We need a tethered crawler robot with a camera for looking inside sewers and culverts, for the contractors and city crews we already sell surface units to. Most of their work is in round pipes of 600 to 1,200 mm, on a 200 m tether that drags with about 120 N at the far end. They want 20 m/min there. Now and then they get a 400 mm branch, so they must be able to change it over on the street with hand tools. Two people handle it, so stay under 35 kg, and it goes down on a rope through a 900 x 600 mm opening.

The picture should come from the middle of the pipe in anything up to 750 mm. The operator must be able to look square at the wall anywhere round the pipe and a little backwards, get right round in 12 s, and see behind when reversing. If the power drops, the camera stays at the height it had. Crews find the machine from the street with 512 Hz locators. It works in sewage and grit: IP68, 5 m under water. When it jams they haul it out by the back end with 2.2 kN.

Our surface unit feeds 48 V at up to 7 A, and the crawler is to be rated 300 W. The tether has a 2.5 mm2 power pair, a command pair and a video pair, on a six-pin M16 sealed connector. Plan on 200 a year. We have the usual machine shop with lathes, mills, grinding and gear cutting, and we buy in casting, moulding, sheet metal, laser work, printing, spinning, coating and board assembly.

# The design

**What the pipe allows**

A wheel in a round pipe touches on its outer shoulder, so track and tyre width set the smallest pipe. I take 280 x 74 mm pneumatic tyres at 181 mm from the middle. The shoulder that touches lies 212 mm out and 136 mm below the axle, and twice the diagonal is 505 mm, so a 600 mm pipe has room. There the axle rides 76 mm below the pipe's centre.

The 400 mm branch needs a smaller wheel. Swapping complete wheels would open the axle ends in the street. Instead, each axle permanently carries a ribbed rubber wheel of 172 mm, and the large wheel bolts outboard of it on an aluminium adapter. Four M6 screws per wheel, reached through the adapter's 54 mm bore, take it off. On the small wheels the axle sits 84 mm below the centre of a 400 mm pipe. The tallest feature, the lowering hooks, then lies 99 mm from the centre, well inside the 200 mm radius.

**Driving and steering**

A drag of 120 N at 140 mm radius is 16.8 N m, or 8.4 N m a side. I skid-steer, with both wheels of a side geared together. On a flat floor with friction 0.6, turning 34 kg on a 297 mm wheelbase takes 0.6 x 334 x 0.297 / 2 = 29.8 N m. Across the 362 mm track that is 82 N a side, or 11.5 N m at the wheels.

Four motors, one per wheel, would avoid gearing, but a 42 mm gearmotor with encoder is 131 mm long and the body without its covers is 128 mm wide. So two motors lie lengthwise, and each turns a rear axle through a 3:1 bevel pair: 5.5 N m x 3 = 16.5 N m, rated 15 after losses. At 86 / 3 = 29 rpm the tyres do 25 m/min.

A chain to the front axle would need a tensioner inside a sealed space. I use five idlers between two equal gears; an odd number keeps both wheels turning the same way. If one wheel carries everything at the 24 N m peak, the tooth force is 24 / 0.02475 = 970 N and the root stress 970 / (10 x 1.5 x 0.37) = 175 MPa, about a quarter of the 650 MPa at which quenched and tempered 42CrMo4 yields. Idler teeth bend both ways, so their fatigue and the pressure on their flanks are still to be worked out. Each idler pin is held at both ends, in the body and in the side cover.

The axles are 420 stainless, hardened and ground, because seal lips run on them in dirty water. Their bearings sit 29 mm apart. With half of 34 kg, ballast included, on one wheel and a 3 g jolt, 500 N acts 106 mm outside the outer bearing, which then carries 500 x 135 / 29 = 2.3 kN. A 6004 takes that, with a static rating of 5 kN. Two lip seals back to back, with grease between, keep gas in and water out.

**Raising the camera without tilting it**

To centre the camera in a 750 mm pipe I need 162 mm of rise. A single arm would tip the camera as it rises. A parallelogram of 240 mm links keeps it level and, over 59 degrees, gives 206 mm. A linear actuator would leave its motor behind a sliding rod's seal, out in the grit. I put the drive in a sealed box between the upper links, so that only a turning shaft passes the walls.

The camera assembly and half the links, about 6.2 kg on a 240 mm arm, load the lift with 14.6 N m. A 3 N m gearmotor through a 26:1 worm at about 31% efficiency gives 24 N m, so it lifts even with a dead gas spring. With the lift down the spring, 450 N on a lever of 25 mm, carries at least 11 N m of that, and its share falls off with height as the load does. Its rod does slide in the grit, but the lift works without it. The worm's lead angle is 4.8 degrees, so it locks if friction stays above about 0.08, and I fit no brake. If it creeps under test, the lift motor needs one. The sector is bronze and throated, to touch the worm along lines.

**Looking all round**

A head on a twisted cable would have to unwind, so I let it turn endlessly on a hollow spindle with a capsule slip ring. Inside a fork, the lens block pans to stops at 112 degrees each way. Rotation has 0.3 N m x 3, rated 0.8 N m, at 40 degrees/s. Pan has 0.3 N m at 37 degrees/s. A 0.8 kg lens block hung 20 mm off its axis would need only 0.16 N m. Both drives have slip clutches under disc springs, because the head will be knocked.

**Keeping it dry, and making 200 a year**

Body and head are filled with nitrogen to 0.5 bar, which balances 5 m of water, and each has a pressure sensor. The 4 mm belly plate spans 95 mm between its seals: 0.75 x 0.05 x 95² / 4² = 21 MPa.

The housings are milled from 6061. Castings would save chips, but every bearing seat, seal face and gallery would still be machined, and pores would leak gas. Milling asks for rounded pocket corners and for seats that can be reached from outside. Links and hooks are laser-cut 304 plate. The ballast is two 112 mm lengths of 35 mm square 304 bar, 1.05 kg each, screwed to the side covers between the wheels. Rim halves are spun from 1 mm steel. The small wheels' rubber is moulded onto turned cores. The front lift cover is acetal, so that no closed turn of metal lies round the 512 Hz sonde under it; its skirt seals sideways, so gas pressure may bow it.

I buy the motors, bevels, bearings, seals, gas spring, slip ring, tyres, the zoom camera and a sealed rear camera.

**Power and leads**

200 m of 2.5 mm² is 2.8 ohm there and back. At every current limit together the crawler draws 6.2 A and sees 48 - 17 = 31 V, or 6.8 A and 29 V with 17 W for brakes; the converters work from 18 V. The rear leads pass the bevel gears in an acetal duct. The camera cable runs inside a 10.5 mm hose to the left upper link, through a slot there, and on to an angled plug at the collar. Leads to the belly plate have slack loops, so the plate can lie beside the body.

**Building and servicing**

Axles are built up at the bench with gear and both bearings. Bevels and bulkhead follow, then idlers and side covers, lift box, rear housing, boards and belly plate. The camera head goes into its collar, the collar onto the links, the hooks and ballast bars onto the side covers, and the wheels on last. For service, once the side covers, one idler behind each and the cable duct are off, the bulkhead leaves through the belly with both motors while the lift stays on. Its two dowels have threads to draw them by.

**Check against the brief**

- Pipes of 600 to 1,200 mm: met. 400 mm on the small wheels: met, after sixteen screws.
- Centred picture to 750 mm: met, up to about 820 mm. In 1,200 mm the camera stays some 210 mm low.
- 20 m/min: 25 at full voltage. With 200 m of tether and full drag I expect to draw 2.5 A, which leaves 41 V and 21 m/min. To be tested.
- 120 N pull: the motors give 30 / 0.14 = 214 N, but without ballast the crawler's 31.4 kg would need friction of 0.39. The bars bring it to 33.5 kg, for which 0.37 is enough. On slime that is still doubtful, and the 35 kg limit allows little more. To be tested, with grippier tyres if it still slips.
- View: met, 22 degrees past square. A turn takes 9 s at the motor's rated speed; the drag of the two spindle seals, and of the O-rings that turn with the trunnions, is to be tested. The rear camera covers reversing.
- Height held without power: to be tested with a greased worm and vibration.
- Under 35 kg: the pieces add up to 33.5, ballast included. That leaves 1.5 kg for leads, the boards' components, grease and brakes. To be weighed; if it comes out too heavy, the ballast bars are sawn shorter.
- 900 x 600 mm opening: met, 723 x 446 mm over the valve caps, or 476 mm over the tyres' soft moulding whiskers. The hang angle is to be tested, and the hooks' strength under a jerk on the rope has yet to be calculated.
- IP68 at 5 m: to be tested. The shaft seals are rated 1 bar against 0.5.
- 2.2 kN haul: met for a straight pull, by two M10 eyes rated 230 kg each.
- 300 W: met. The worst case is a short tether: the motors, limited to 2.4, 2.4 and 0.47 A, take 253 W at 48 V, and the electronics under 30 W. That sets 17 W aside for two brake coils; with the drive motors at 2.5 A only 7 W would be left, which may not feed them. The 7 A supply covers it. At its limit a drive motor listed at 73 W takes 115 W; how long it can do so without overheating must be settled before release.
- 512 Hz location: to be tested through soil.
- Tether connector: met, a sealed six-pin M16 socket with 10 A pins for 7 A. A strain relief that takes the tether's pull to the tow eyes isn't in the model yet.
- 200 a year: not shown until the machining hours are added up against the shop's.

Weak spots: the wheels have no brake, so on a slope only shorted motors and gear friction hold the crawler, and without power friction alone. A safe hold on a slope is missed. It could run down onto someone in the pipe or manhole, so before release each drive motor needs a brake that grips when the power drops, yet slips below 24 N m at the wheels when the crawler is hauled out. It takes the room ahead of the motor, where the slack of seven leads lies. Still to be worked out are the brake's torque and length, a coil of no more than 8 W, and a way for that slack above the motors, round the lift motor. The model doesn't have the brakes. The bevel wheel's nose has 1.4 mm of metal over its keyway's corners; its stress at the 24 N m peak needs a sum, and the nose more metal if that fails. The slip ring isn't gas tight, so head and collar share one gas space and one leak empties both. The head's sensor can show it, but the pressure at which the crawler must come out remains to be set.

design.py (build123d, millimetres) builds the pieces and their assembly, and ends with product, the parts list, where each made piece names the folder of its shop programs. Its other words: bodies: what moves as one, the first standing still; joins: how the copies of a body hold; joints: a tree, each at 0 in the pose drawn; stops: copies that meet at the end of a range; loops: pins that close a linkage; couples: gears, screws, belts and cables; rolls: how it runs on the floor; cables: drawn only; order: each copy with the way it comes from, and how far; show: about six seconds of the product at work; along: threaded on before the wire is fixed; yearly: how many are made in a year; spec: the ratings, loads, sizes and flows of such a product; drives: what moves each axis; tools: tool points with their payload. Part 1 of 4:

FILE: design.py
"""Tethered four-wheel sewer inspection crawler with a powered camera lift and a rotate-and-pan head."""

from functools import cache
from math import asin, atan, atan2, cos, degrees, hypot, pi, radians, sin, sqrt, tan

from build123d import *


# The crawler looks along -y, and +x is its left side. Heights on the chassis count from the axles.

# Metric screws: pitch, clearance hole, head diameter, key
SCREWS = {1.6: (0.35, 1.8, 3, 1.5), 2: (0.4, 2.4, 3.8, 1.5), 2.5: (0.45, 2.9, 4.5, 2), 3: (0.5, 3.4, 5.5, 2.5),
          4: (0.7, 4.5, 7, 3), 5: (0.8, 5.5, 8.5, 4), 6: (1, 6.6, 10, 5), 8: (1.25, 9, 13, 6), 10: (1.5, 11, 16, 8)}
COUNTERBORE = {3: 6.2, 4: 8, 5: 10}
BUTTON_HEAD = {2.5: (4.7, 1.4, 1.5), 3: (5.7, 1.65, 2), 4: (7.6, 2.2, 2.5), 5: (9.5, 2.75, 3)}  # ISO 7380: diameter, height, key
PRESS, LIGHT_PRESS = 0.02, 0.01  # interference of bearing and pin seats, and of those of small bearings
LEAD_IN = 0.5  # chamfer on seats, spigots and shaft ends
EDGE_BREAK = 0.25  # chamfer on cut edges that a hand meets
RAMP_L, RAMP_ANGLE = 1, 30  # lead-in on edges that an O-ring passes
RAMP = RAMP_L * tan(radians(RAMP_ANGLE))
GROOVES = {1.5: (2.1, 1.15), 2: (2.8, 1.5)}  # O-ring cord: groove width and depth
TONGUE, TONGUE_PLAY = 3, 0.1  # lamp covers and face plate reach into their pockets, through an O-ring in a rebate
REBATE = GROOVES[1.5][1] - TONGUE_PLAY
BOARD = 1.6
KEY_DEPTH, HUB_KEYWAY = {2: 1.2, 3: 1.8, 5: 3, 6: 3.5}, {2: 1, 3: 1.4, 5: 2.3, 6: 2.8}  # DIN 6885, by the key's width: depth in shaft and hub

# Running gear
TYRE_R, TYRE_HALF, TYRE_X = 140, 37, 181
LUGS, LUG_SWEEP, WHISKER_D, WHISKER_L = 15, 15, 1.8, 24
AXLE_Y = 148.5
RIM_T, RIM_R, BEAD_R, RIM_DEPTH, RIM_BORE = 1, 81, 63.5, 29, 60  # 5 inch bead seat
RIM_BOLT_R, VALVE_R, VALVE_HOLE, VALVE_ANGLE = 44, 56, 10, 135
WHEEL_X, WHEEL_R, WHEEL_BAND, RIBS, RIB_R, RIB_ARC = 90, 86, 10, 24, 6, 80
CORE_R, CORE_TOP, CROWN_OUT, CROWN_R, RIB_BEND = 56, 29, 79, 18, 20
HUB_R, HUB_L, HUB_FLOOR, HUB_RECESS, HUB_BOLT_R, CORE_WEB = 25, 42, 36, 26, 19, 3
LABYRINTH_D, LABYRINTH_L = 39, 8  # the inner wheel reaches over the seal carrier's nose
ADAPTER_R, ADAPTER_FLANGE, ADAPTER_NECK, ADAPTER_BORE, ADAPTER_FLOOR, SPIGOT_L = 57, 10, 30, 54, 6, 11
ADAPTER_L = TYRE_X - RIM_T - WHEEL_X - HUB_L

# Body
BODY_X, BODY_R, BODY_REAR = 64, 42, 220
RECESS_X, RECESS_Y, CORNER = 38.5, -108, 8.5  # the collar hangs between the front horns
BAY_X, BAY_FRONT, BAY_STEP, BAY_REAR, BAY_ROOF = 44, -92, 121, 202, 37  # motor bay
GALLERY_X, GALLERY_R, SIDE_SEAL_R, SIDE_SCREW_R = 51, 28, 31, 37  # gear galleries
SIDE_T, CARRIER_T, CARRIER_R, CARRIER_SCREW_R, CARRIER_SEAL_R, CARRIER_SEAT = 10, 7, 34, 29.5, 25.75, 48
LEDGE_X, LEDGE_FRONT, LEDGE_REAR = 35.5, 78, 113  # the bulkhead seats under two ledges
POCKET_X, POCKET_Y, SIDE_POCKET, SIDE_POCKET_Y = 48, 124, 6, 122  # grease pockets in body and side cover
BELLY_T, BELLY_X, BELLY_SCREW_X, BELLY_SEAL, BOSS_H, BOSS_R = 4, 61, 55, 3.5, 5, 5.8
EYE_X, SOCKET_D = 50, 16  # tow eyes and tether socket

# Wheel drives
MODULE, TEETH, GEAR_W, BACKLASH = 1.5, 33, 10, 0.12
GEAR_PITCH = MODULE * TEETH
AXLE_D, GEAR_SEAT_D, WHEEL_SEAT_D, WHEEL_SEAT_L, SHIM_T = 17, 22, 15, 35.5, 1
AXLE_BEARING, WHEEL_BEARING = (17, 35, 10), (20, 42, 12)  # 6003 in the body, 6004 in the seal carrier
AXLE_SEAL, AXLE_RAMP = (19, 32, 7), (2, 0.9)  # DIN 3760, two back to back; length and depth of their lead-in on the axle
INNER_BEARING_X, OUTER_BEARING_X = GALLERY_X - AXLE_BEARING[2], 69
TRACK_X, STUB_X = OUTER_BEARING_X + WHEEL_BEARING[2], WHEEL_X + LABYRINTH_L - SHIM_T
IDLER_X, PIN_D, PIN_L, PIN_DEPTH, BUSH_D, BUSH_L = 52.5, 8, 24, 5.5, 12, 12
BUSH_BORE = PIN_D + 0.04  # an idler's bush is sized last: once it is pressed in, a burnishing mandrel opens it to run on the m6 pin
PIN_LOCATES, PIN_PROPS = PIN_D + 0.03, PIN_D + 0.1  # the side cover is located by the middle pin, and only props the others
BEVEL_TEETH, BEVEL_FACE, BEVEL_HUB_X, BEVEL_NOSE_R = (15, 45), 10, 18, 12.5
PINION_BEARING, PINION_SPAN = (15, 28, 7), 15  # two 6902
MOTOR_X, BULKHEAD_Y, BULKHEAD_T, BULKHEAD_Z, MOTOR_FLANGE_T, MOTOR_FLANGE_SCREW = 21.5, 87, 24, 19, 5, (18.3, 15.6)
MOTOR_Y = BULKHEAD_Y - MOTOR_FLANGE_T
BULKHEAD_DOWEL, BULKHEAD_SCREWS = (92, -10), [(104.5, 14.5), (104.5, -14.5)]
DOWEL, PULL_DOWEL, PULL_THREAD = (4, 10), (5, 12), (3, 5)  # ISO 8734; DIN 7979 D, and the thread that it is drawn out by
DUCT_X, DUCT_Y, DUCT_WALL, DUCT_DEPTH, DUCT_SCREWS = 11, (88, 160), 2.5, 8, [(0, 99.5), (0, 107)]  # carries the rear leads between the bevel gears
DUCT_TIES, STRAP, STRAP_HEAD, BUNDLE = (117, 154), (2.5, 1), (3.6, 4.7, 5), 6  # cable ties: places, strap, head, and the height that they draw the leads to
# Gearmotors: diameter, gearbox, motor, encoder, boss diameter and height, shaft diameter and length, bolt circle, thread
DRIVE_MOTOR = (42, 52, 65, 14, 25, 2.5, 10, 25, 35, 4)
LIFT_MOTOR = (32, 40, 42, 10, 16, 2, 8, 20, 26, 3)
ROTATE_MOTOR = (16, 19, 19, 5, 7, 1, 3, 11, 12, 2)
MOTOR_KEYS = {DRIVE_MOTOR: (3, 20, 14), LIFT_MOTOR: (2, 14, 10)}  # DIN 6885 A: width, length, middle

# Lift
LINK_L, LINK_T, LIFT_RANGE = 240, 6, 59
UPPER_Y, UPPER_Z, UPPER_X, UPPER_W, UPPER_BOSS = 134, 76, 27.5, 24, 18
LOWER_Y, LOWER_Z, LOWER_X, LOWER_W = 91, 56, 58, 20
TIE_AT, CABLE_SLOT = (-209, -17), (-203, 0, 24, 17)  # on the upper link, from its rear pivot; the slot passes the cable's plug, and its grommet swings ahead of the front cover
BOX_X, BOX_FRONT, BOX_REAR, BOX_TOP, DECK_X, DECK_T, EAR_T = 25, -53, 173, 91, 57, 5, 8
WELL_X, WELL_FRONT, WELL_REAR, WELL_ROOF, VAULT_Y, VAULT_Z = 19.5, -44, 167.5, 57, 72, 70  # room for the lift drive
COVER_X, COVER_EDGE, COVER_CROWN, COVER_SEAM, COVER_SCREW_X = 26.5, 4, 11, 36, 21.5
COVER_SCREW_Y = (-46, 30, 85, 160)
SKIRT_L, SKIRT_WALL, SKIRT_PLAY, SKIRT_CORD = 5.5, 2.5, 0.15, 2  # the front cover's skirt reaches through an O-ring in a rebate
SKIRT_REBATE = GROOVES[SKIRT_CORD][1] - SKIRT_PLAY
VENT_Y, VENT_D, VENT_SEAT = 128, 12, 9.5  # relief valve in the rear cover
SHAFT_D, SQUARE, SQUARE_D, SHAFT_BUSH = 14, 9, 11.7, (14, 18, 8)
SHAFT_SEAL, SHAFT_RAMP = (14, 22, 4), (2.5, 0.9)  # two back to back in each wall; length and depth of their lead-in on the shaft
SHAFT_SEAL_FLOOR = BOX_X - 2 * SHAFT_SEAL[2] - LEAD_IN
CROSS_PIN, CROSS_PIN_SEAT = (4, 25, 3, 4), 12  # shoulder screw through sector and shaft: shoulder and thread
LIFT_WORM = (2, 26, 24, 30)  # module, wheel teeth, worm pitch diameter, thread length
SECTOR_W, SECTOR_HUB, SECTOR_SPAN = 14.6, 12.5, (LIFT_RANGE - 90, 90)  # its front flank is the lift's top stop
SLOT_X, SLOT_Y, STOP_Y = 7.5, 32, 19.5  # the sector's slot, and where the stop's ceiling begins, from the lift shaft
LIFT_MOTOR_Y, BLOCK_X, BLOCK_Z, BLOCK_SCREW_X, BRACKET_T, THRUST_T, BRACKET_DOWEL_X = 92, 19, 23, 16, 10, 11, 4.5
WORM_BEARING, WORM_BUSH, WORM_WASHER, SADDLE_L = (10, 26, 8), SHAFT_BUSH, (14.2, 26, 1.5), 16  # angular contact bearing 7000
# The gas spring is anchored straight under the lift shaft, so that its moment falls off with the lift's angle as the camera's does: 12.4 of 14.6 N m.
STRUT_X, STRUT_DROP, STRUT_BOSS, STRUT_NOTCH = -43.5, 25, (12, 57.5), (-18, 12)  # boss: half length and top; notch in the deck, from the anchor
STRUT_ROD, STRUT_TUBE, STRUT_L, STRUT_END, STRUT_EYE_T = 8, (18, 130), 285, 24, 7
PLATE_X, PLATE_T, STUD_D, STUD_SPIGOT, PIVOT_D, PIVOT_BUSH_D = 49, 8, 16, 10, 8, 10
HOOK_T = 6
BALLAST, BALLAST_Z = (112, 35), -14  # length and side of a square bar, and the height of its middle
TAIL_FRONT, TAIL_R, TAIL_CENTRE, TAIL_WALL, TAIL_BEVEL = 173.5, 85, 17, 7.5, 2
FITTING_AT, VALVE_AT, REAR_CAMERA_Z = (48, 69), (50, 206, 82), 72
VALVE_SEAT_D, CAMERA_PEG = 20, (14, 3, 2.5)  # room for socket and filling chuck; the rear camera's peg: place, diameter, length
HOSE_D, CABLE_D = 10.5, 6.5  # the blue hose guards the camera cable as far as the link

# Collar: y counts back from its face, z from the camera's axis
COLLAR_Y, COLLAR_Z, COLLAR_R, COLLAR_T, COLLAR_L = -228, 11, 85, 26, 105
HOOD_Z, HOUSING_R, HORSESHOE_Z = 40, 37, -63
LIP_T, DIFFUSER_T, DIFFUSER_IN, LAMP_SCREW_R = 1.5, 5, 52, 78
LAMP_IN, LAMP_OUT, LAMP_SPAN, LAMP_FLOOR, LAMP_WIRE_Z = 60, 73, 122, 22, 64
SPINDLE_BEARING, SPINDLE_BEARING_Y = (30, 42, 7), (14, 37)  # 6806
SPINDLE_SEAL, SEAL_BOSS_R, SEAL_BOSS_Y = (35, 47, 4.5), 27, 2.5  # two back to back, in a boss that the spindle's flange shields
SPINDLE_SEAL_FLOOR = SEAL_BOSS_Y + LEAD_IN + 2 * SPINDLE_SEAL[2]
ROOM_R, ROOM_TOP, LEDGE_Y, HATCH_T, MOTOR_PLATE_T = 26.5, 70, 55, 4, 4
ROTATE_MODULE, ROTATE_TEETH, ROTATE_W, ROTATE_SCREW_R, MAGNET_R = 0.8, (20, 60), 7, 11.7, 19.5
ROTATE_CENTRES = ROTATE_MODULE * sum(ROTATE_TEETH) / 2
COLLAR_FITTING, FITTING_THREAD = (-15, 53), 8
COLLAR_BOARD, COLLAR_BOARD_SCREWS = (-22, 22, -14, 20), [(17, 15), (-17, 15)]

# Camera head, in the collar's frame
ROLL, TILT, PAN_RANGE = 40, 30, 112
BACK_R, BACK_Y, BACK_T, FLANGE_R, FLANGE_T, FLANGE_SCREW_R = 59, -2, 11, 29, 4, 23.5
BARREL_R, BARREL_Y, ROOT_Y, FLAT_X, ARM_X, ARM_Z = 57, BACK_Y - BACK_T, -80, 46, 34, 30
PAN_Y, CHAMFER_Y, TIP_Y, TIP_Z = -142, -162, -206, 13
NOSE_Y, NOSE_Z = -40, 38
CHAMBER_R, CHAMBER_Y = 38, -63
FLUTES, FLUTE_W, NOTCH_Y, NOTCH_Z = ((10, 48), (20, 45), (30, 40)), 4.2, -69, 32  # each flute: x and floor
CHEEK_T, CHEEK_BEVEL, CHEEK_ANGLE, CHEEK_SCREW_Z, CHEEK_SCREW_Y = 12, 16, 30, 25.5, (-20, -110, -150)
TROUGH_Y, TROUGH_Z, TROUGH_X, TROUGH_LID, ARM_WIRE_Y = (-34, -158), 19, 43, 8, -46
PAN_BEARING, PAN_WORM, PAN_X, PAN_WHEEL_W = (10, 19, 5), (0.5, 32, 7.5, 9), 48.4, 5  # 6800
PAN_MOTOR_Y, PAN_WEB = PAN_Y + 15, 2
PAN_WORM_BEARING, PAN_WORM_SPAN, PAN_CARRIER_T, PAN_DOWEL = (5, 9, 3), 9.5, 2.4, (2.5, 6)  # MR95 on each side of the thread
STOP_PIN, STOP_R, LID_RECESS = (4, 16, 6), 13.5, (16, 2)  # pan stop: diameter, length and depth of its pin, which the cover shuts in
# Slip clutches: nested disc springs DIN 2093 C 14, whose force hardly changes about this squeeze, press a wheel on a collar.
DISC_SPRING, DISC_SQUEEZE, PAN_DISCS, ROTATE_DISCS = (7.2, 14, 0.35, 0.8), 0.3, 4, 3  # bore, outside, thickness, free height
CLUTCH_SEAT_D, CLUTCH_COLLAR, CLUTCH_WASHER = 7, 6.3, (3.2, 9, 0.8)

# Lens block: y counts back from the pan axis
LENS_X, LENS_Z, LENS_CORNER, LENS_FRONT, LENS_REAR, LENS_WAIST = 33, 55, 14, -22, 47, 32
FACE_T, FACE_Z, FACE_SCREW, POD_Z, POD_X, POD_EDGE, LED_X = 4, 37, (26, 32), 43, 21.5, 31, 12
CELL_X, CELL_Z, CELL_FLOOR, FACE_SPIGOT, POD_DEPTH, POD_W = 26.5, 25, 43, 6, 12, 18
POD_LEAD_X, POD_LEAD_DEPTH, POD_LEAD_SLOPE, POD_LEAD_D = -5, 6.5, 25, 3  # the lamps' leads pass under the seals
POD_LEAD_SPOT = (4, 1.5)  # spot face on which their slanting drill starts: diameter and depth
WAIST_Y, TRUNNION_SEAT = (-8, 18), PAN_BEARING[0] + 0.04
LENS_RINGS, RING_STEP, LAMP_EYE = (43, 33), 0.8, (14, 0.5)  # steps round the lens; the dish over each LED: diameter, depth
THROAT_X, THROAT_Y, GRUB_X, GRUB_FLAT = 22, -11, 24.5, 4.2  # the cell narrows where set screws hold the trunnions
WINDOW_D, WINDOW_T, APERTURE, MODULE_SCREW = 30, 3, 24, (21.5, 13)

# Hole patterns
IDLER_Y = [k * GEAR_PITCH for k in range(-2, 3)]
SIDE_SCREWS = [((k + 0.5) * GEAR_PITCH, s * SIDE_SCREW_R) for k in range(-3, 3) for s in (1, -1)] + [
    (t * (AXLE_Y + SIDE_SCREW_R * cos(pi / 4)), s * SIDE_SCREW_R * sin(pi / 4)) for t in (1, -1) for s in (1, -1)]
BELLY_SCREWS = [(s * BELLY_SCREW_X, k * GEAR_PITCH) for k in range(-2, 5) for s in (1, -1)] + [
    (s * 20, y) for y in (BAY_FRONT - 10, BAY_REAR + 11) for s in (1, -1)]
DECK_SCREWS = [(s * 51, y) for y in (-44, 10, 64, 110, 164) for s in (1, -1)]
TAIL_SCREWS, TAIL_HOLE = [(24, 187), (-24, 187)], (0, 192, 18)
HOOK_SCREWS = [(-12, 25), (12, 25), (0, 13)]
BALLAST_SCREWS = [(-14, -22), (14, -22), (0, -10)]
JACK_SCREWS = [(2 * GEAR_PITCH, SIDE_SCREW_R), (-2 * GEAR_PITCH, -SIDE_SCREW_R)]  # M4 threads that push the side cover off its pins
PLATE_SCREWS = [(-167, 73), (-131, 73)]
POWER_BOARD, DRIVE_BOARD, BOARD_X, BOARD_SCREW_X = (-86, -38), (-34, 116), 42, 38
POWER_SCREWS = [(s * BOARD_SCREW_X, y) for y in (POWER_BOARD[0] + 5, POWER_BOARD[1] - 5) for s in (1, -1)]
DRIVE_SCREWS = [(s * BOARD_SCREW_X, y) for y in (DRIVE_BOARD[0] + 5, 28, DRIVE_BOARD[1] - 5) for s in (1, -1)]
HATCH_SCREWS = [(s * x, z) for x, z in ((23.7, -23.7), (33.5, 14), (33.5, 44), (14, 77)) for s in (1, -1)]
MOTOR_PLATE_SCREWS = [(11, 47), (-11, 47)]
BACK_SCREWS = [(0, 50), (0, -50)] + [(s * 36, t * 34) for s in (1, -1) for t in (1, -1)]
CHEEK_SCREWS = [(y, s * CHEEK_SCREW_Z) for y in CHEEK_SCREW_Y for s in (1, -1)]
PAN_BRACKET_SCREWS = [(PAN_MOTOR_Y + 2.5, 1), (PAN_MOTOR_Y + 2.5, 9)]
PAN_CARRIER_SCREWS, PAN_DOWELS = [(PAN_Y + 7, 13.3), (PAN_Y - 7, 13.3), (PAN_Y - 12, -1)], [(PAN_Y, 13.3), (PAN_Y - 12, 6)]
CAMERA_BOARD_R, CAMERA_BOARD_SCREW_R, STANDOFF, PLUG_WAY = 35, 29, 6, 13  # the head's JST GH plugs pass a hole of PLUG_WAY
# Sockets and pads on the boards
PLUGS = {"tether": (0, -46), "link out": (-31, -62), "sonde": (29.5, -43), "rear camera": (-20, -44),
         "link in": (-31, -10), "left motor": (14, -29), "right motor": (-14, -29), "lift": (31, -10), "camera cable": (0, 30),
         "slip ring": (0, 20), "pan": (17, -10), "lens": (-17, -10), "pod": (0, -5.75),
         "collar in": (0, 14), "collar out": (-10, 4), "rotate": (10, 4), "home": (7, -7), "ring": (-7, -7)}

LOW = (Align.CENTER, Align.CENTER, Align.MIN)
HIGH = (Align.CENTER, Align.CENTER, Align.MAX)
CUT = Mode.SUBTRACT


# ---------------------------------------------------------------- features


def ring_of(radius, count, start=0):
    return [(radius * cos(radians(start + 360 * k / count)), radius * sin(radians(start + 360 * k / count))) for k in range(count)]


def four(x, y):
    return [(s * x, t * y) for s in (1, -1) for t in (1, -1)]


def on_x(x, way, points):
    """Places on the plane at x, given as (y, z), that face along way * X."""
    return [Plane((x, y, z), x_dir=(0, 1, 0), z_dir=(way, 0, 0)).location for y, z in points]


def on_y(y, way, points):
    return [Plane((x, y, z), x_dir=(1, 0, 0), z_dir=(0, way, 0)).location for x, z in points]


def on_z(z, way, points):
    return [Plane((x, y, z), x_dir=(1, 0, 0), z_dir=(0, 0, way)).location for x, y in points]


def bore(places, d, depth, lead=0):
    with Locations(*places):
        Cylinder(d / 2, depth, align=HIGH, mode=CUT)
        if lead:
            Cone(d / 2, d / 2 + lead, lead, align=HIGH, mode=CUT)


def seal_bore(places, d, depth):
    """A bore that an O-ring enters."""
    bore(places, d, depth)
    with Locations(*places):
        Cone(d / 2, d / 2 + RAMP, RAMP_L, align=HIGH, mode=CUT)


def tapped(places, m, depth):
    """Blind threads, with the tap drill two pitches deeper."""
    bore(places, m, depth)
    bore(places, m - SCREWS[m][0], depth + 2 * SCREWS[m][0])


def reamed(places, d, depth):
    """Blind holes for pins, with the drill half a millimetre deeper."""
    bore(places, d, depth)
    bore(places, d - 0.2, depth + 0.5)


def clearance(places, m, depth, sunk=0):
    bore(places, SCREWS[m][1], depth)
    if sunk:
        bore(places, COUNTERBORE[m], sunk)


def countersunk(places, m, depth):
    """For ISO 10642 heads."""
    bore(places, SCREWS[m][1], depth)
    with Locations(*places):
        Cone(m / 2, 1.12 * m, 0.62 * m, align=HIGH, mode=CUT)


def prism(sketch, plane, start, end, mode=Mode.ADD):
    """A flat sketch, laid on the plane and extruded between two distances along its normal."""
    extrude(plane.offset(start) * sketch, amount=end - start, dir=plane.z_dir, mode=mode)


SIDE_VIEW = Plane.YZ  # (y, z), extruded along x
END_VIEW = Plane((0, 0, 0), x_dir=(1, 0, 0), z_dir=(0, -1, 0))  # (x, z), extruded along -y


def end_prism(sketch, y0, y1, mode=Mode.ADD):
    prism(sketch, END_VIEW, -max(y0, y1), -min(y0, y1), mode)


def tongue(sketch, length):
    """Reaches down from z = 0 through an O-ring, with a lead-in at its end."""
    with BuildPart() as spigot:
        prism(sketch, Plane.XY, -length, 0)
        end = spigot.faces().sort_by(Axis.Z)[0]
        chamfer(end.edges(), RAMP, RAMP_L, reference=end)
    return spigot.part


def oblong(u0, u1, v0, v1, radius=0):
    with BuildSketch() as sketch:
        with Locations(((u0 + u1) / 2, (v0 + v1) / 2)):
            if radius:
                RectangleRounded(abs(u1 - u0), abs(v1 - v0), radius)
            else:
                Rectangle(abs(u1 - u0), abs(v1 - v0))
    return sketch.sketch


def stadium(half_span, radius):
    with BuildSketch() as sketch:
        SlotCenterToCenter(2 * half_span, 2 * radius)
    return sketch.sketch


def figure(*corners):
    """A closed outline. A corner (u, v, size) is chamfered if size is negative, rounded if it is positive."""
    with BuildSketch() as sketch:
        with BuildLine():
            Polyline(*[c[:2] for c in corners], close=True)
        make_face()
        for u, v, size in (c for c in corners if len(c) == 3):
            corner = sketch.vertices().sort_by_distance((u, v, 0))[0]
            if size > 0:
                fillet(corner, size)
            else:
                chamfer(corner, -size)
    return sketch.sketch


def mirrored(half):
    """A section that is the same on both sides of z = 0."""
    return [*half, *[(r, -z, *corner) for r, z, *corner in half[::-1] if z]]


def turned(*corners, axis=Axis.Z, mode=Mode.ADD):
    """Revolves an outline of (radius, length) about Z or Y."""
    revolve((Plane.XZ if axis == Axis.Z else Plane.XY) * figure(*corners), axis, mode=mode)


def groove(line, cord):
    """The plan of an O-ring's groove along the edge of a sketch."""
    with BuildSketch() as sketch:
        add(line)
        offset(amount=GROOVES[cord][0] / 2)
        offset(amount=-GROOVES[cord][0], mode=CUT)
    return sketch.sketch


def disc(radius):
    with BuildSketch() as sketch:
        Circle(radius)
    return sketch.sketch


def keyway(bore_d, width, length):
    """A hub's keyway to DIN 6885, toward +x."""
    prism(oblong(0, bore_d / 2 + HUB_KEYWAY[width], -width / 2, width / 2), Plane.XY, -length, length, CUT)


def shaft_keyway(width, length, middle, floor):
    """A shaft's keyway to DIN 6885, toward +x."""
    prism(stadium((length - width) / 2, width / 2), Plane((floor, 0, middle), x_dir=(0, 0, 1), z_dir=(1, 0, 0)), 0, width, CUT)


def half_tooth(module, teeth, radius, backlash):
    """Half the angle that a 20 degree involute tooth takes up at a radius."""
    base = module * teeth / 2 * cos(radians(20))
    roll = sqrt(max(radius / base, 1) ** 2 - 1)
    return (pi * module / 2 - backlash) / (module * teeth) + tan(radians(20)) - radians(20) - roll + atan(roll)


def toothed(module, teeth, backlash):
    """An involute gear's outline, with a tooth toward +x."""
    pitch = module * teeth / 2
    root, tip = pitch - 1.25 * module, pitch + module
    foot = max(root, pitch * cos(radians(20)))
    flank = [(r * cos(a := half_tooth(module, teeth, r, backlash)), r * sin(a)) for r in (foot, pitch, tip)]
    other = [(x, -y) for x, y in flank]
    sunk = (root - module) / foot
    with BuildSketch() as tooth:
        with BuildLine():
            ThreePointArc(*flank)
            ThreePointArc(*other)
            Line(flank[2], other[2])
            Polyline(flank[0], Vector(flank[0]) * sunk, Vector(other[0]) * sunk, other[0])
        make_face()
    with BuildSketch() as sketch:
        Circle(root)
        with PolarLocations(0, teeth):
            add(tooth.sketch)
    return sketch.sketch


def lead_angle(worm):
    return degrees(asin(worm[0] / worm[2]))


def worm_lead(worm):
    return pi * worm[0] / cos(radians(lead_angle(worm)))


def worm_centres(worm):
    return (worm[0] * worm[1] / cos(radians(lead_angle(worm))) + worm[2]) / 2


def worm_groove(worm):
    """Root radius, and the groove's width there."""
    return worm[2] / 2 - 1.25 * worm[0], worm_lead(worm) / 2 + 0.04 * worm[0] - 2.5 * worm[0] * tan(radians(20))


def worm_thread(worm, middle):
    """Cuts a right-hand single-start thread; at the middle of its length the groove faces +x."""
    lead, (root, floor), rise = worm_lead(worm), worm_groove(worm), 2.35 * worm[0]
    mouth = floor + 2 * rise * tan(radians(20))
    section = Plane.XZ * figure((root, -floor / 2), (root + rise, -mouth / 2), (root + rise, mouth / 2), (root, floor / 2))
    one_turn = Solid.sweep(section.face(), Edge.make_helix(lead, lead, root), is_frenet=True)
    turns = int(worm[3] / 2 / lead) + 2
    for k in range(-turns, turns):
        add(Pos(0, 0, middle + k * lead) * one_turn, mode=CUT)


def wheel_rim(worm):
    """A worm wheel's outside radius, beside its throat."""
    return worm_centres(worm) - worm[2] / 2 + 1.4 * worm[0]


def wheel_flank(worm, r, z, side):
    """A point on one side of the gap that the worm's thread sweeps as the wheel turns past it, with backlash."""
    module, pitch, centres, lead = worm[0], worm[2] / 2, worm_centres(worm), worm_lead(worm)
    swept = []
    for turn in [radians(k / 2) for k in range(-70, 71)]:
        below = centres - r * cos(turn)
        rise = hypot(below, z) - pitch
        thread = lead * atan2(z, below) / (2 * pi) + side * (lead / 4 + 0.04 * module - rise * tan(radians(20)))
        if rise < 1.25 * module:
            swept.append(turn - (r * sin(turn) - thread) / (centres - pitch))
    angle = max(swept) if side > 0 else min(swept)
    return Vector(r * cos(angle), r * sin(angle), z)


def wheel_gap(worm, z):
    """A gap's section at z: two flanks and a round root, toward +x."""
    root = worm_centres(worm) - sqrt((worm[2] / 2 + 1.25 * worm[0]) ** 2 - z * z)
    foot, top = root + 0.45 * worm[0], wheel_rim(worm) + 0.2 * worm[0]
    left, right = ([wheel_flank(worm, foot + (top - foot) * share, z, side) for share in (0, 0.15, 0.4, 0.7, 1)] for side in (1, -1))
    middle = left[0] + right[0]
    with BuildLine(mode=Mode.PRIVATE) as section:
        Spline(*left[::-1])
        ThreePointArc(left[0], Vector(middle.X, middle.Y).normalized() * root + Vector(0, 0, z), right[0])
        Spline(*right)
        Line(right[-1], left[-1])
    return Face(section.wire())


def throated_wheel(worm, width, gaps):
    """A worm wheel that wraps its worm and touches it along lines, centred on z = 0. Its gaps count from a tooth toward +x."""
    with BuildPart() as gap:
        loft([wheel_gap(worm, 0.17 * k * width) for k in range(-3, 4)])
    with BuildPart() as wheel:
        with BuildSketch(Plane.XZ):
            add(figure(*mirrored([(0, width / 2), (wheel_rim(worm), width / 2, -0.4 * worm[0])])))
            with Locations((worm_centres(worm), 0)):
                Circle(worm[2] / 2 - worm[0], mode=CUT)
        revolve(axis=Axis.Z)
        with Locations(*[Rot(0, 0, (k + 0.5) * 360 / worm[1]) for k in gaps]):
            add(gap.part, mode=CUT)
    return wheel.part


def motor_screws(motor):
    return ring_of(motor[8] / 2, 2) if motor is ROTATE_MOTOR else ring_of(motor[8] / 2, 4, 45)


def pilot_and_screws(places, motor, depth, holes=countersunk):
    """The bore for a gearmotor's boss and the holes for its screws."""
    bore(places, motor[4] + 0.1, depth)
    holes([p * Pos(*at) for p in places for at in motor_screws(motor)], motor[9], depth)


# ---------------------------------------------------------------- outlines that several pieces share


def side_seal_line():
    return stadium(AXLE_Y, SIDE_SEAL_R)


def grease_pocket(y0, y1):
    """Hollows a gallery's wall round the idlers' bosses."""
    with BuildSketch() as sketch:
        add(oblong(y0, y1, -25, 25, CORNER))
        with Locations(*[(y, 0) for y in IDLER_Y]):
            Circle(9, mode=CUT)
    return sketch.sketch


def belly_seal_line():
    return oblong(-BAY_X - BELLY_SEAL, BAY_X + BELLY_SEAL, BAY_FRONT - BELLY_SEAL, BAY_REAR + BELLY_SEAL, CORNER + BELLY_SEAL)


def well(grow=0):
    return oblong(-WELL_X - grow, WELL_X + grow, WELL_FRONT - grow, WELL_REAR + grow, 4.5 + grow)


def tail_room(grow=0):
    return oblong(-55 - grow, 55 + grow, TAIL_FRONT + TAIL_WALL - grow, BODY_REAR - TAIL_WALL + grow, 6.5 + grow)


def cover_rooms(grow=0):
    """What the front and the rear cover shut in."""
    return [oblong(-half - grow, half + grow, front - grow, rear + grow, 5.5 + grow) for half, front, rear in ((17, BOX_FRONT + 8, COVER_SEAM - 6), (14, COVER_SEAM + 6, 167))]


def collar_room(grow=0):
    with BuildSketch() as sketch:
        Circle(ROOM_R + grow)
        add(figure((-ROOM_R - grow, 0), (ROOM_R + grow, 0), (ROOM_R + grow, ROOM_TOP + grow, CORNER + grow), (-ROOM_R - grow, ROOM_TOP + grow, CORNER + grow)))
    return sketch.sketch


def horseshoe(radius):
    """The collar's face, or what lies within a smaller radius of it: open below."""
    inset = COLLAR_R - radius
    with BuildSketch() as sketch:
        Circle(radius)
        add(oblong(-COLLAR_R, COLLAR_R, -COLLAR_R - 1, HORSESHOE_Z + inset), mode=CUT)
        add(oblong(-HOUSING_R - inset, HOUSING_R + inset, -COLLAR_R, -46 + inset, CORNER), mode=CUT)
        fillet(sketch.vertices().group_by(Axis.Y)[0], 8 - inset)
    return sketch.sketch


def lamp_arc(inset=0):
    with BuildSketch() as sketch:
        with BuildLine() as path:
            CenterArc((0, 0), (LAMP_IN + LAMP_OUT) / 2, 90 - LAMP_SPAN, 2 * LAMP_SPAN)
        SlotArc(path.edge(), LAMP_OUT - LAMP_IN - 2 * inset)
    return sketch.sketch


def lamp_screws():
    return ring_of(LAMP_SCREW_R, 8, -45)[:7]


def diffuser_outline():
    with BuildSketch() as sketch:
        add(horseshoe(COLLAR_R - LIP_T - 0.2))
        Circle(DIFFUSER_IN, mode=CUT)
        add(oblong(-45, 45, -COLLAR_R, -20), mode=CUT)
    return sketch.sketch


def arm_outline(rear):
    return figure((rear, -ARM_Z), (rear, ARM_Z), (CHAMFER_Y, ARM_Z), (TIP_Y, TIP_Z), (TIP_Y, -TIP_Z), (CHAMFER_Y, -ARM_Z))


def trough(grow=0):
    return oblong(TROUGH_Y[0] + grow, TROUGH_Y[1] - grow, -TROUGH_Z - grow, TROUGH_Z + grow, 4.5 + grow)


def lens_outline(inset=0):
    return oblong(inset - LENS_X, LENS_X - inset, inset - LENS_Z, LENS_Z - inset, LENS_CORNER - inset)


def cell(inset=0):
    return oblong(inset - CELL_X, CELL_X - inset, inset - CELL_Z, CELL_Z - inset, CORNER - inset)


def pod(inset=0):
    return stadium(LED_X, POD_W / 2 - inset)


def pod_outline(grow=0):
    """What a lamp cover takes of the lens block's face."""
    x, edge, step = POD_X + grow, POD_EDGE - grow, FACE_Z - grow
    return figure((-x, edge, 3.2 + grow), (x, edge, 3.2 + grow), (x, step, 2.6 - grow), (40, step), (40, 60), (-40, 60), (-40, step), (-x, step, 2.6 - grow))


# ---------------------------------------------------------------- chassis


@cache
def make_body():
    axles = [(-AXLE_Y, 0), (AXLE_Y, 0)]
    with BuildPart() as body:
        with BuildSketch(SIDE_VIEW):
            with Locations((-AXLE_Y, 0)):
                Circle(BODY_R)
            add(oblong(-AXLE_Y, BODY_REAR, -BODY_R, BODY_R))
        extrude(amount=BODY_X, both=True)
        prism(oblong(-RECESS_X, RECESS_X, -220, RECESS_Y, CORNER), Plane.XY, -BODY_R, BODY_R, CUT)
        chamfer(body.edges() - body.edges().filter_by(Axis.X).group_by(Axis.Y)[0], EDGE_BREAK)  # all but where the horns' rounds begin
        # Motor bay, closed by the belly plate
        prism(oblong(-BAY_X, BAY_X, BAY_FRONT, BAY_STEP, CORNER), Plane.XY, -BODY_R, BULKHEAD_Z, CUT)
        prism(oblong(-RECESS_X, RECESS_X, 0, BAY_REAR, CORNER), Plane.XY, -BODY_R, BULKHEAD_Z, CUT)
        for half, front, rear in ((BAY_X, BAY_FRONT, LEDGE_FRONT), (LEDGE_X, 0, AXLE_Y), (RECESS_X, LEDGE_REAR, BAY_REAR)):
            prism(oblong(-half, half, front, rear, CORNER), Plane.XY, BULKHEAD_Z, BAY_ROOF, CUT)
        prism(groove(belly_seal_line(), 2), Plane.XY, -BODY_R, GROOVES[2][1] - BODY_R, CUT)
        tapped(on_z(-BODY_R, -1, BELLY_SCREWS), 4, 7.5)
        # Roof: the lift drive's well and the way to the rear housing
        prism(well(), Plane.XY, BAY_ROOF, BODY_R, CUT)
        prism(groove(well(2.8), 2), Plane.XY, BODY_R - GROOVES[2][1], BODY_R, CUT)
        tapped(on_z(BODY_R, 1, DECK_SCREWS), 4, 8.5)
        clearance(on_z(BODY_R, 1, TAIL_SCREWS), 5, BODY_R - BAY_ROOF)
        bore(on_z(BODY_R, 1, [TAIL_HOLE[:2]]), TAIL_HOLE[2], BODY_R - BAY_ROOF, LEAD_IN)
        for s in (1, -1):  # gear galleries
            prism(stadium(AXLE_Y, GALLERY_R), SIDE_VIEW, s * GALLERY_X, s * BODY_X, CUT)
            prism(grease_pocket(-POCKET_Y, POCKET_Y), SIDE_VIEW, s * POCKET_X, s * GALLERY_X, CUT)
            prism(groove(side_seal_line(), 2), SIDE_VIEW, s * (BODY_X - GROOVES[2][1]), s * BODY_X, CUT)
            tapped(on_x(s * BODY_X, s, SIDE_SCREWS), 4, 8)
            bore(on_x(s * GALLERY_X, s, axles), AXLE_BEARING[1] - PRESS, AXLE_BEARING[2], LEAD_IN)
            bore(on_x(s * INNER_BEARING_X, s, axles[:1]), 30, 1)
            bore(on_x(s * INNER_BEARING_X, s, axles[1:]), 30, INNER_BEARING_X - RECESS_X)
            bore(on_x(s * GALLERY_X, s, [(y, 0) for y in IDLER_Y]), PIN_D, PIN_DEPTH, 0.3)
            countersunk(on_x(s * POCKET_X, s, BULKHEAD_SCREWS), 4, POCKET_X - BAY_X)
            bore(on_x(s * POCKET_X, s, [BULKHEAD_DOWEL]), PULL_DOWEL[0] - PRESS, POCKET_X - BAY_X)
        bore(on_y(BODY_REAR, 1, [(0, 0)]), SOCKET_D, BODY_REAR - BAY_REAR)  # M16 x 1.5
        tapped(on_y(BODY_REAR, 1, [(EYE_X, 0), (-EYE_X, 0)]), 10, 20)
    return body.part


@cache
def make_side_cover():
    axles = [(-AXLE_Y, 0), (AXLE_Y, 0)]
    with BuildPart() as cover:
        prism(stadium(AXLE_Y, BODY_R), Plane.XY, 0, SIDE_T)
        bore(on_z(SIDE_T, 1, axles), CARRIER_SEAT, SIDE_T)
        for y in IDLER_Y:
            bore(on_z(0, -1, [(y, 0)]), PIN_PROPS if y else PIN_LOCATES, PIN_DEPTH + 0.5, 0.3)
        bore(on_z(SIDE_T, 1, JACK_SCREWS), 4, SIDE_T)  # M4
        for s in (1, -1):
            prism(grease_pocket(s * 22, s * SIDE_POCKET_Y), Plane.XY, 0, SIDE_POCKET, CUT)
        clearance(on_z(SIDE_T, 1, SIDE_SCREWS), 4, SIDE_T, 4.5)
        tapped(on_z(SIDE_T, 1, [(y + u, v) for y, _ in axles for u, v in ring_of(CARRIER_SCREW_R, 4, 45)]), 3, 7)
        tapped(on_z(SIDE_T, 1, HOOK_SCREWS + BALLAST_SCREWS), 5, 6.5)
    return cover.part


CARRIER_X = BODY_X + SIDE_T
CARRIER_FLOOR = TRACK_X - CARRIER_X  # of the bearing's seat
SEAL_FLOOR, CARRIER_HUB = CARRIER_FLOOR + 1.3, (25, WHEEL_X - CARRIER_X - 1.5)


@cache
def make_seal_carrier():
    """Carries the wheel bearing and two seals with grease between them: one holds the gas in, one the water out."""
    pilot, bearing_seat, seat, nose_r = CARRIER_SEAT / 2 - 0.02, WHEEL_BEARING[1] / 2 + 0.005, AXLE_SEAL[1] / 2, LABYRINTH_D / 2 - 1
    start, end = OUTER_BEARING_X - CARRIER_X, SEAL_FLOOR + 2 * AXLE_SEAL[2] + 0.5
    with BuildPart() as carrier:
        turned((14, CARRIER_FLOOR + 0.3), (16, CARRIER_FLOOR + 0.3), (16, CARRIER_FLOOR), (bearing_seat, CARRIER_FLOOR), (bearing_seat, start, -LEAD_IN), (pilot, start, -LEAD_IN), (pilot, 0),
               (CARRIER_R, 0), (CARRIER_R, CARRIER_T, -0.3), (CARRIER_HUB[0], CARRIER_T), (*CARRIER_HUB, -1), (nose_r, CARRIER_HUB[1]), (nose_r, end, -LEAD_IN),
               (seat, end, -LEAD_IN), (seat, SEAL_FLOOR), (14, SEAL_FLOOR))
        prism(groove(disc(CARRIER_SEAL_R), 1.5), Plane.XY, 0, GROOVES[1.5][1], CUT)
        clearance(on_z(CARRIER_T, 1, ring_of(CARRIER_SCREW_R, 4, 45)), 3, CARRIER_T, 3)
    return carrier.part


@cache
def make_belly_plate():
    with BuildPart() as plate:
        prism(oblong(-BELLY_X, BELLY_X, RECESS_Y, BODY_REAR, 6), Plane.XY, -BELLY_T, 0)
        chamfer(plate.edges().filter_by(Plane.XY), EDGE_BREAK)
        with Locations(*POWER_SCREWS, *DRIVE_SCREWS):
            Cylinder(BOSS_R, BOSS_H, align=LOW)  # they carry the boards and centre the plate in the bay
        tapped(on_z(BOSS_H, 1, POWER_SCREWS + DRIVE_SCREWS), 3, 5.5)
        countersunk(on_z(-BELLY_T, -1, BELLY_SCREWS), 4, BELLY_T)
    return plate.part


BULKHEAD_DOWEL_DEPTH = PULL_DOWEL[1] - POCKET_X + BAY_X + 0.5


@cache
def make_bulkhead():
    """Carries both bevel pinions."""
    half, motors = BAY_X - 0.05, [(MOTOR_X, 0), (-MOTOR_X, 0)]
    with BuildPart() as plate:
        prism(oblong(-half, half, -BULKHEAD_Z, BULKHEAD_Z, 1), Plane.XY, 0, BULKHEAD_T)
        for s in (1, -1):
            tapped(on_x(s * half, s, [(-z, y - BULKHEAD_Y) for y, z in BULKHEAD_SCREWS]), 4, 8.5)
            reamed(on_x(s * half, s, [(-BULKHEAD_DOWEL[1], BULKHEAD_DOWEL[0] - BULKHEAD_Y)]), PULL_DOWEL[0] + 0.02, BULKHEAD_DOWEL_DEPTH)
        tapped(on_y(BULKHEAD_Z, 1, [(x, y - BULKHEAD_Y) for x, y in DUCT_SCREWS]), 3, 7)
        bore(on_z(BULKHEAD_T, 1, motors), PINION_BEARING[1] - PRESS, PINION_SPAN + PINION_BEARING[2], 0.3)
        bore(on_z(BULKHEAD_T, 1, motors), 24, BULKHEAD_T)
        tapped(on_z(0, -1, [(x + u, v) for x, _ in motors for u, v in four(*MOTOR_FLANGE_SCREW)]), 3, 8)
    return plate.part


@cache
def make_motor_flange():
    """Its screws face forward, so that on the bench a motor slides out of its pinion."""
    with BuildPart() as flange:
        prism(oblong(0.2 - MOTOR_X, MOTOR_X - 0.2, -BULKHEAD_Z, BULKHEAD_Z, 2), Plane.XY, 0, MOTOR_FLANGE_T)
        pilot_and_screws(on_z(MOTOR_FLANGE_T, 1, [(0, 0)]), DRIVE_MOTOR, MOTOR_FLANGE_T)
        clearance(on_z(MOTOR_FLANGE_T, 1, four(*MOTOR_FLANGE_SCREW)), 3, MOTOR_FLANGE_T)
    return flange.part


TIE_NOTCH = STRAP[0] + 2  # wide


@cache
def make_cable_duct():
    """Hangs from the bulkhead, open below, and shuts the leads off from the bevel gears."""
    inside, low = DUCT_X - DUCT_WALL, -DUCT_WALL - DUCT_DEPTH
    with BuildPart() as duct:
        prism(oblong(-DUCT_X, DUCT_X, *DUCT_Y), Plane.XY, low, 0)
        prism(oblong(-inside, inside, *DUCT_Y), Plane.XY, low, -DUCT_WALL, CUT)
        for y in DUCT_TIES:
            prism(oblong(-DUCT_X, DUCT_X, y - TIE_NOTCH / 2, y + TIE_NOTCH / 2), Plane.XY, low, -DUCT_WALL - BUNDLE, CUT)
        countersunk(on_z(-DUCT_WALL, -1, DUCT_SCREWS), 3, DUCT_WALL)
    return duct.part


PINION_SPACER_BORE = 24.5


@cache
def make_pinion_spacer():
    """Between the outer rings of a pinion's bearings."""
    length = PINION_SPAN - PINION_BEARING[2]
    with BuildPart() as spacer:
        Cylinder(PINION_BEARING[1] / 2 - 0.1, length, align=LOW)
        bore(on_z(0, -1, [(0, 0)]), PINION_SPACER_BORE, length)
    return spacer.part


AXLE_KEYS = {"bevel": (5, 22, 30), "gear": (6, 16, 60), "wheel": (5, 25, 111.5)}  # DIN 6885 A: width, length, middle
CIRCLIP_D, CIRCLIP_SLOT = 16.2, 1.1  # DIN 471 17 x 1
AXLE_STEPS = (AXLE_D, GEAR_SEAT_D - 0.02, WHEEL_BEARING[0], AXLE_SEAL[0], WHEEL_SEAT_D - 0.02)  # the wheel bearing passes the seals' track without touching it


def axle_keys(driven):
    """Each key's width, length and middle, and the radius of its keyway's floor."""
    seats = {"gear": GEAR_SEAT_D, "wheel": WHEEL_SEAT_D} | ({"bevel": AXLE_D} if driven else {})
    return {name: (*AXLE_KEYS[name], d / 2 - KEY_DEPTH[AXLE_KEYS[name][0]]) for name, d in seats.items()}


def axle(driven):  # z counts from the crawler's middle plane
    start, end = BEVEL_HUB_X - 3 if driven else INNER_BEARING_X, WHEEL_X + WHEEL_SEAT_L
    r, seat, journal, track, stub = (d / 2 for d in AXLE_STEPS)
    with BuildPart() as part:
        turned((0, start), (r, start, -LEAD_IN), (r, GALLERY_X), (seat, GALLERY_X, -0.3), (seat, OUTER_BEARING_X, -0.3), (journal, OUTER_BEARING_X), (journal, TRACK_X - LEAD_IN),
               (track, TRACK_X), (track, STUB_X - AXLE_RAMP[0]), (track - AXLE_RAMP[1], STUB_X), (stub, STUB_X, LEAD_IN), (stub, end, -LEAD_IN), (0, end))
        if driven:
            turned((CIRCLIP_D / 2, BEVEL_HUB_X - CIRCLIP_SLOT), (seat, BEVEL_HUB_X - CIRCLIP_SLOT), (seat, BEVEL_HUB_X), (CIRCLIP_D / 2, BEVEL_HUB_X), mode=CUT)
        for key in axle_keys(driven).values():
            shaft_keyway(*key)
        tapped(on_z(end, 1, [(0, 0)]), 6, 16)
    return part.part


@cache
def make_front_axle():
    return axle(False)


@cache
def make_rear_axle():
    return axle(True)


GEAR_HUB_L = OUTER_BEARING_X - GALLERY_X - 0.1


@cache
def make_axle_gear():
    r, start = GEAR_SEAT_D / 2, IDLER_X - GALLERY_X
    with BuildPart() as gear:
        prism(toothed(MODULE, TEETH, BACKLASH), Plane.XY, start, start + GEAR_W)
        turned((0, 0), (14.5, 0), (14.5, start), (17, start), (17, GEAR_HUB_L), (0, GEAR_HUB_L))
        turned((0, 0), (r + 0.3, 0), (r, 0.3), (r, GEAR_HUB_L - 0.3), (r + 0.3, GEAR_HUB_L), (0, GEAR_HUB_L), mode=CUT)
        keyway(GEAR_SEAT_D, 6, GEAR_HUB_L)
    return gear.part


IDLER_WINDOWS = (14, 6, 11)  # lightening holes: circle radius, count, diameter


@cache
def make_idler():
    with BuildPart() as gear:
        prism(toothed(MODULE, TEETH, BACKLASH), Plane.XY, 0, GEAR_W)
        bore(on_z(GEAR_W, 1, [(0, 0)]), BUSH_D, GEAR_W, LEAD_IN)
        bore(on_z(GEAR_W, 1, ring_of(*IDLER_WINDOWS[:2])), IDLER_WINDOWS[2], GEAR_W)
    return gear.part


@cache
def make_lowering_hook():
    """Lowering hook: (y, z) of the chassis, extruded along x."""
    with BuildPart() as hook:
        with BuildSketch() as plan:
            with BuildLine():
                Polyline((-66, 96), (-40, 48), (-40, 20), (-10, 5), (22, 5), (22, 36), (-16, 52), (-16, 126))
                RadiusArc((-16, 126), (-6, 126), 5)
                Polyline((-6, 126), (-6, 108), (10, 100), (37, 100))
                ThreePointArc((37, 100), (-15, 143), (-66, 96))
            make_face()
            fillet([plan.vertices().sort_by_distance(p)[0] for p in ((37, 100), (22, 5), (22, 36), (-6, 108))], 4)
            fillet([plan.vertices().sort_by_distance(p)[0] for p in ((-66, 96), (-40, 48), (-16, 52), (-40, 20))], 12)
            add(figure((-27, 72, 4), (-27, 130, 4), (-46, 120, 20), (-58, 95, 8), (-45, 72, 4)), mode=CUT)
        extrude(amount=HOOK_T)
        clearance(on_z(HOOK_T, 1, HOOK_SCREWS), 5, HOOK_T)
    return hook.part


@cache
def make_ballast_bar():
    """Lies between the wheels; its z counts out from the side cover."""
    length, side = BALLAST
    with BuildPart() as bar:
        prism(oblong(-length / 2, length / 2, BALLAST_Z - side / 2, BALLAST_Z + side / 2), Plane.XY, 0, side)
        chamfer(bar.edges(), EDGE_BREAK)
        clearance(on_z(side, 1, BALLAST_SCREWS), 5, side, 5.5)
    return bar.part


# ---------------------------------------------------------------- wheels


SCALLOP_Z = LABYRINTH_L + CORE_WEB

@cache
def make_wheel_core():
    wall = CORE_R - CORE_WEB
    with BuildPart() as core:
        turned((0, 0), (CORE_R, 0), (CORE_R, CORE_TOP), (wall, CORE_TOP), (wall, CORE_WEB), (HUB_R, CORE_WEB), (HUB_R, HUB_L, -LEAD_IN), (0, HUB_L))
        bore(on_z(HUB_L, 1, ring_of(HUB_R + 0.5, 4)), 20, HUB_L - SCALLOP_Z)  # scallops between the screws
        bore(on_z(HUB_L, 1, [(0, 0)]), HUB_RECESS, HUB_L - HUB_FLOOR, LEAD_IN)
        bore(on_z(0, -1, [(0, 0)]), LABYRINTH_D, LABYRINTH_L, LEAD_IN)
        bore(on_z(LABYRINTH_L, -1, [(0, 0)]), WHEEL_SEAT_D, HUB_FLOOR, 0.3)
        keyway(WHEEL_SEAT_D, 5, HUB_L)
        tapped(on_z(HUB_L, 1, ring_of(HUB_BOLT_R, 4, 45)), 6, 16)
    return core.part


@cache
def make_wheel_tread():
    with BuildPart() as rib:
        with BuildSketch(Plane.XY.offset(WHEEL_BAND - 1)):
            with Locations((CROWN_OUT + 0.3, 0)):
                Circle(RIB_R)
        revolve(axis=Axis((CROWN_OUT + 0.3 - RIB_BEND, 0, WHEEL_BAND - 1), (0, -1, 0)), revolution_arc=RIB_ARC)
        fillet(rib.faces().filter_by(GeomType.PLANE).sort_by(Axis.Z)[-1].edges(), RIB_R - 2)
    with BuildPart() as tread:
        turned((CORE_R, 0), (WHEEL_R, 0), (WHEEL_R - 0.2, WHEEL_BAND, 0.4), (CROWN_OUT, WHEEL_BAND), (CROWN_OUT, CORE_TOP, CROWN_R), (CORE_R, CORE_TOP))
        with PolarLocations(0, RIBS):
            add(rib.part)
    return tread.part


@cache
def make_hub_adapter():
    back, pilot, spigot = ADAPTER_L - ADAPTER_FLANGE, HUB_RECESS / 2 - 0.02, RIM_BORE / 2 - 0.15
    with BuildPart() as adapter:
        turned((7.5, -3), (pilot, -3, -LEAD_IN), (pilot, 0), (ADAPTER_NECK, 0, -1), (ADAPTER_NECK, back, 12), (ADAPTER_R, back, -LEAD_IN),
               (ADAPTER_R, ADAPTER_L, -5), (spigot, ADAPTER_L), (spigot, ADAPTER_L + SPIGOT_L, -LEAD_IN),
               (ADAPTER_BORE / 2, ADAPTER_L + SPIGOT_L, -LEAD_IN), (ADAPTER_BORE / 2, ADAPTER_FLOOR), (7.5, ADAPTER_FLOOR))
        clearance(on_z(ADAPTER_FLOOR, 1, ring_of(HUB_BOLT_R, 4, 45)), 6, ADAPTER_FLOOR)
        bore(on_z(ADAPTER_L, 1, ring_of(RIM_BOLT_R, 4)), 8, ADAPTER_L)  # M8
        bore(on_z(ADAPTER_L, 1, ring_of(RIM_BOLT_R + 3, 4, 45)), 7, ADAPTER_L)
    return adapter.part


RIM_LINE = [(RIM_BORE / 2, RIM_T), (54, RIM_T), (BEAD_R - RIM_T, 10.5), (BEAD_R - RIM_T, 24.6), (RIM_R, RIM_DEPTH + 0.5)]  # the side on the mandrel


def rim_section():
    with BuildSketch() as sketch:
        with BuildLine():
            line = FilletPolyline(*RIM_LINE, radius=5)
            offset(line, amount=RIM_T, side=Side.RIGHT)
        make_face()
    return sketch.sketch


@cache
def make_rim_half():
    with BuildPart() as rim:
        revolve(Plane.XZ * rim_section(), Axis.Z)
        clearance(on_z(RIM_T, 1, ring_of(RIM_BOLT_R, 4)), 8, RIM_T)
        bore(on_z(14, 1, ring_of(VALVE_R, 1, VALVE_ANGLE)), VALVE_HOLE, 14)
    return rim.part


# ---------------------------------------------------------------- lift

WORM_Z = UPPER_Z - worm_centres(LIFT_WORM)
BRACKET_SCREW_Y, THRUST_SCREW_Y = LIFT_MOTOR_Y + BRACKET_T / 2, WELL_REAR - THRUST_T / 2 - 1
SONDE_AT, SONDE_FLOOR, SONDE_WIRE = (-3.5, -7), 74, (11, -32)
BRACKET_DOWELS = [(s * BRACKET_DOWEL_X, BRACKET_SCREW_Y) for s in (1, -1)]
ANCHOR, ANCHOR_X = (UPPER_Y, UPPER_Z - STRUT_DROP), STRUT_X + STRUT_ROD / 2


@cache
def make_lift_housing():
    deck = BODY_R + DECK_T
    with BuildPart() as box:
        prism(oblong(-DECK_X, DECK_X, BOX_FRONT, BOX_REAR, 2), Plane.XY, BODY_R, deck)
        prism(oblong(-BOX_X, BOX_X, BOX_FRONT, BOX_REAR, 2), Plane.XY, deck, BOX_TOP)
        ear = oblong(LOWER_Y - 12, LOWER_Y + 12, deck, LOWER_Z + 10)
        for s in (1, -1):
            prism(ear, SIDE_VIEW, s * (DECK_X - EAR_T), s * DECK_X)
            bore(on_x(s * DECK_X, s, [(LOWER_Y, LOWER_Z)]), 6, EAR_T)  # M6
            bore(on_x(s * BOX_X, s, [(UPPER_Y, UPPER_Z)]), SHAFT_SEAL[1], BOX_X - SHAFT_SEAL_FLOOR, LEAD_IN)
            bore(on_x(s * BOX_X, s, [(UPPER_Y, UPPER_Z)]), SHAFT_BUSH[1], BOX_X)
        with BuildSketch() as boss:  # anchors the gas spring
            add(oblong(ANCHOR_X, 0, UPPER_Y - STRUT_BOSS[0], UPPER_Y + STRUT_BOSS[0], 2))
            add(oblong(-BOX_X, 0, LOWER_Y, BOX_REAR - 5))
            fillet([v for v in boss.vertices() if abs(v.X + BOX_X) < 0.01 and abs(v.Y - UPPER_Y) < STRUT_BOSS[0] + 1], CORNER)
        extrude(Plane.XY.offset(deck) * boss.sketch, amount=STRUT_BOSS[1] - deck)
        prism(oblong(-DECK_X - 10, ANCHOR_X, UPPER_Y + STRUT_NOTCH[0], UPPER_Y + STRUT_NOTCH[1], 4.5), Plane.XY, BODY_R, deck, CUT)
        tapped(on_x(ANCHOR_X, -1, [ANCHOR]), 6, 9)
        prism(well(), Plane.XY, BODY_R, WELL_ROOF, CUT)
        prism(oblong(-WELL_X, WELL_X, WELL_FRONT, VAULT_Y, CORNER), Plane.XY, WELL_ROOF, VAULT_Z, CUT)
        prism(cover_rooms()[0], Plane.XY, SONDE_FLOOR, BOX_TOP, CUT)
        prism(oblong(-14, 14, COVER_SEAM + 6, 88, 5.5), Plane.XY, SONDE_FLOOR, BOX_TOP, CUT)
        prism(oblong(-SLOT_X, SLOT_X, UPPER_Y - SLOT_Y, UPPER_Y + SLOT_Y, 4.5), Plane.XY, WELL_ROOF, UPPER_Z, CUT)  # for the worm sector
        prism(oblong(-SLOT_X, SLOT_X, UPPER_Y - STOP_Y, UPPER_Y + SLOT_Y, 4.5), Plane.XY, UPPER_Z, BOX_TOP, CUT)
        reamed(on_z(WELL_ROOF, -1, BRACKET_DOWELS), DOWEL[0] + 0.02, DOWEL[1] / 2 + 0.5)
        prism(cover_rooms(SKIRT_REBATE)[0], Plane.XY, BOX_TOP - GROOVES[SKIRT_CORD][0], BOX_TOP, CUT)
        prism(groove(cover_rooms(2.2)[1], 1.5), Plane.XY, BOX_TOP - GROOVES[1.5][1], BOX_TOP, CUT)
        bore(on_z(SONDE_FLOOR, 1, [SONDE_WIRE]), 8.5, SONDE_FLOOR - VAULT_Z)
        clearance(on_z(deck, 1, DECK_SCREWS), 4, DECK_T)
        tapped(on_z(BOX_TOP, 1, [(s * COVER_SCREW_X, y) for y in COVER_SCREW_Y for s in (1, -1)]), 3, 7)
        tapped(on_z(WELL_ROOF, -1, [(s * BLOCK_SCREW_X, y) for y in (BRACKET_SCREW_Y, THRUST_SCREW_Y) for s in (1, -1)]), 3, 7.5)
    return box.part


def cover_arch():
    with BuildSketch() as sketch:
        with BuildLine():
            Polyline((-COVER_X, COVER_EDGE), (-COVER_X, 0), (COVER_X, 0), (COVER_X, COVER_EDGE))
            ThreePointArc((COVER_X, COVER_EDGE), (0, COVER_CROWN), (-COVER_X, COVER_EDGE))
        make_face()
    return sketch.sketch


def top_cover(front, rear, room):
    with BuildPart() as cover:
        end_prism(cover_arch(), front, rear)
        prism(room, Plane.XY, 0, COVER_EDGE + 1, CUT)
        clearance(on_z(COVER_CROWN, 1, [(s * COVER_SCREW_X, y) for y in COVER_SCREW_Y if front < y < rear for s in (1, -1)]), 3, COVER_CROWN, COVER_CROWN - COVER_EDGE)
    return cover.part


@cache
def make_front_cover():
    """Of acetal, so that no closed turn of metal lies round the sonde. It seals on the side of its skirt, so the gas may bow it."""
    room = cover_rooms(-SKIRT_PLAY - SKIRT_WALL)[0]
    with BuildPart() as cover:
        add(top_cover(BOX_FRONT, COVER_SEAM - 0.2, room))
        add(tongue(cover_rooms(-SKIRT_PLAY)[0], SKIRT_L))
        prism(room, Plane.XY, -SKIRT_L, 0, CUT)
    return cover.part


@cache
def make_rear_cover():
    with BuildPart() as cover:
        add(top_cover(COVER_SEAM + 0.2, BOX_REAR, cover_rooms()[1]))
        bore(on_z(COVER_CROWN, 1, [(0, VENT_Y)]), VENT_D + 1, COVER_CROWN - VENT_SEAT)
        bore(on_z(COVER_CROWN, 1, [(0, VENT_Y)]), 6, COVER_CROWN)  # M6 x 0.75
    return cover.part


def tail_arch():
    with BuildSketch() as sketch:
        with Locations((0, TAIL_CENTRE)):
            Circle(TAIL_R)
        add(oblong(-BODY_X, BODY_X, BODY_R, 120), mode=Mode.INTERSECT)
    return sketch.sketch


TAIL_ROOF, TAIL_DOME, PILLAR_R = 76, 92, 5.5
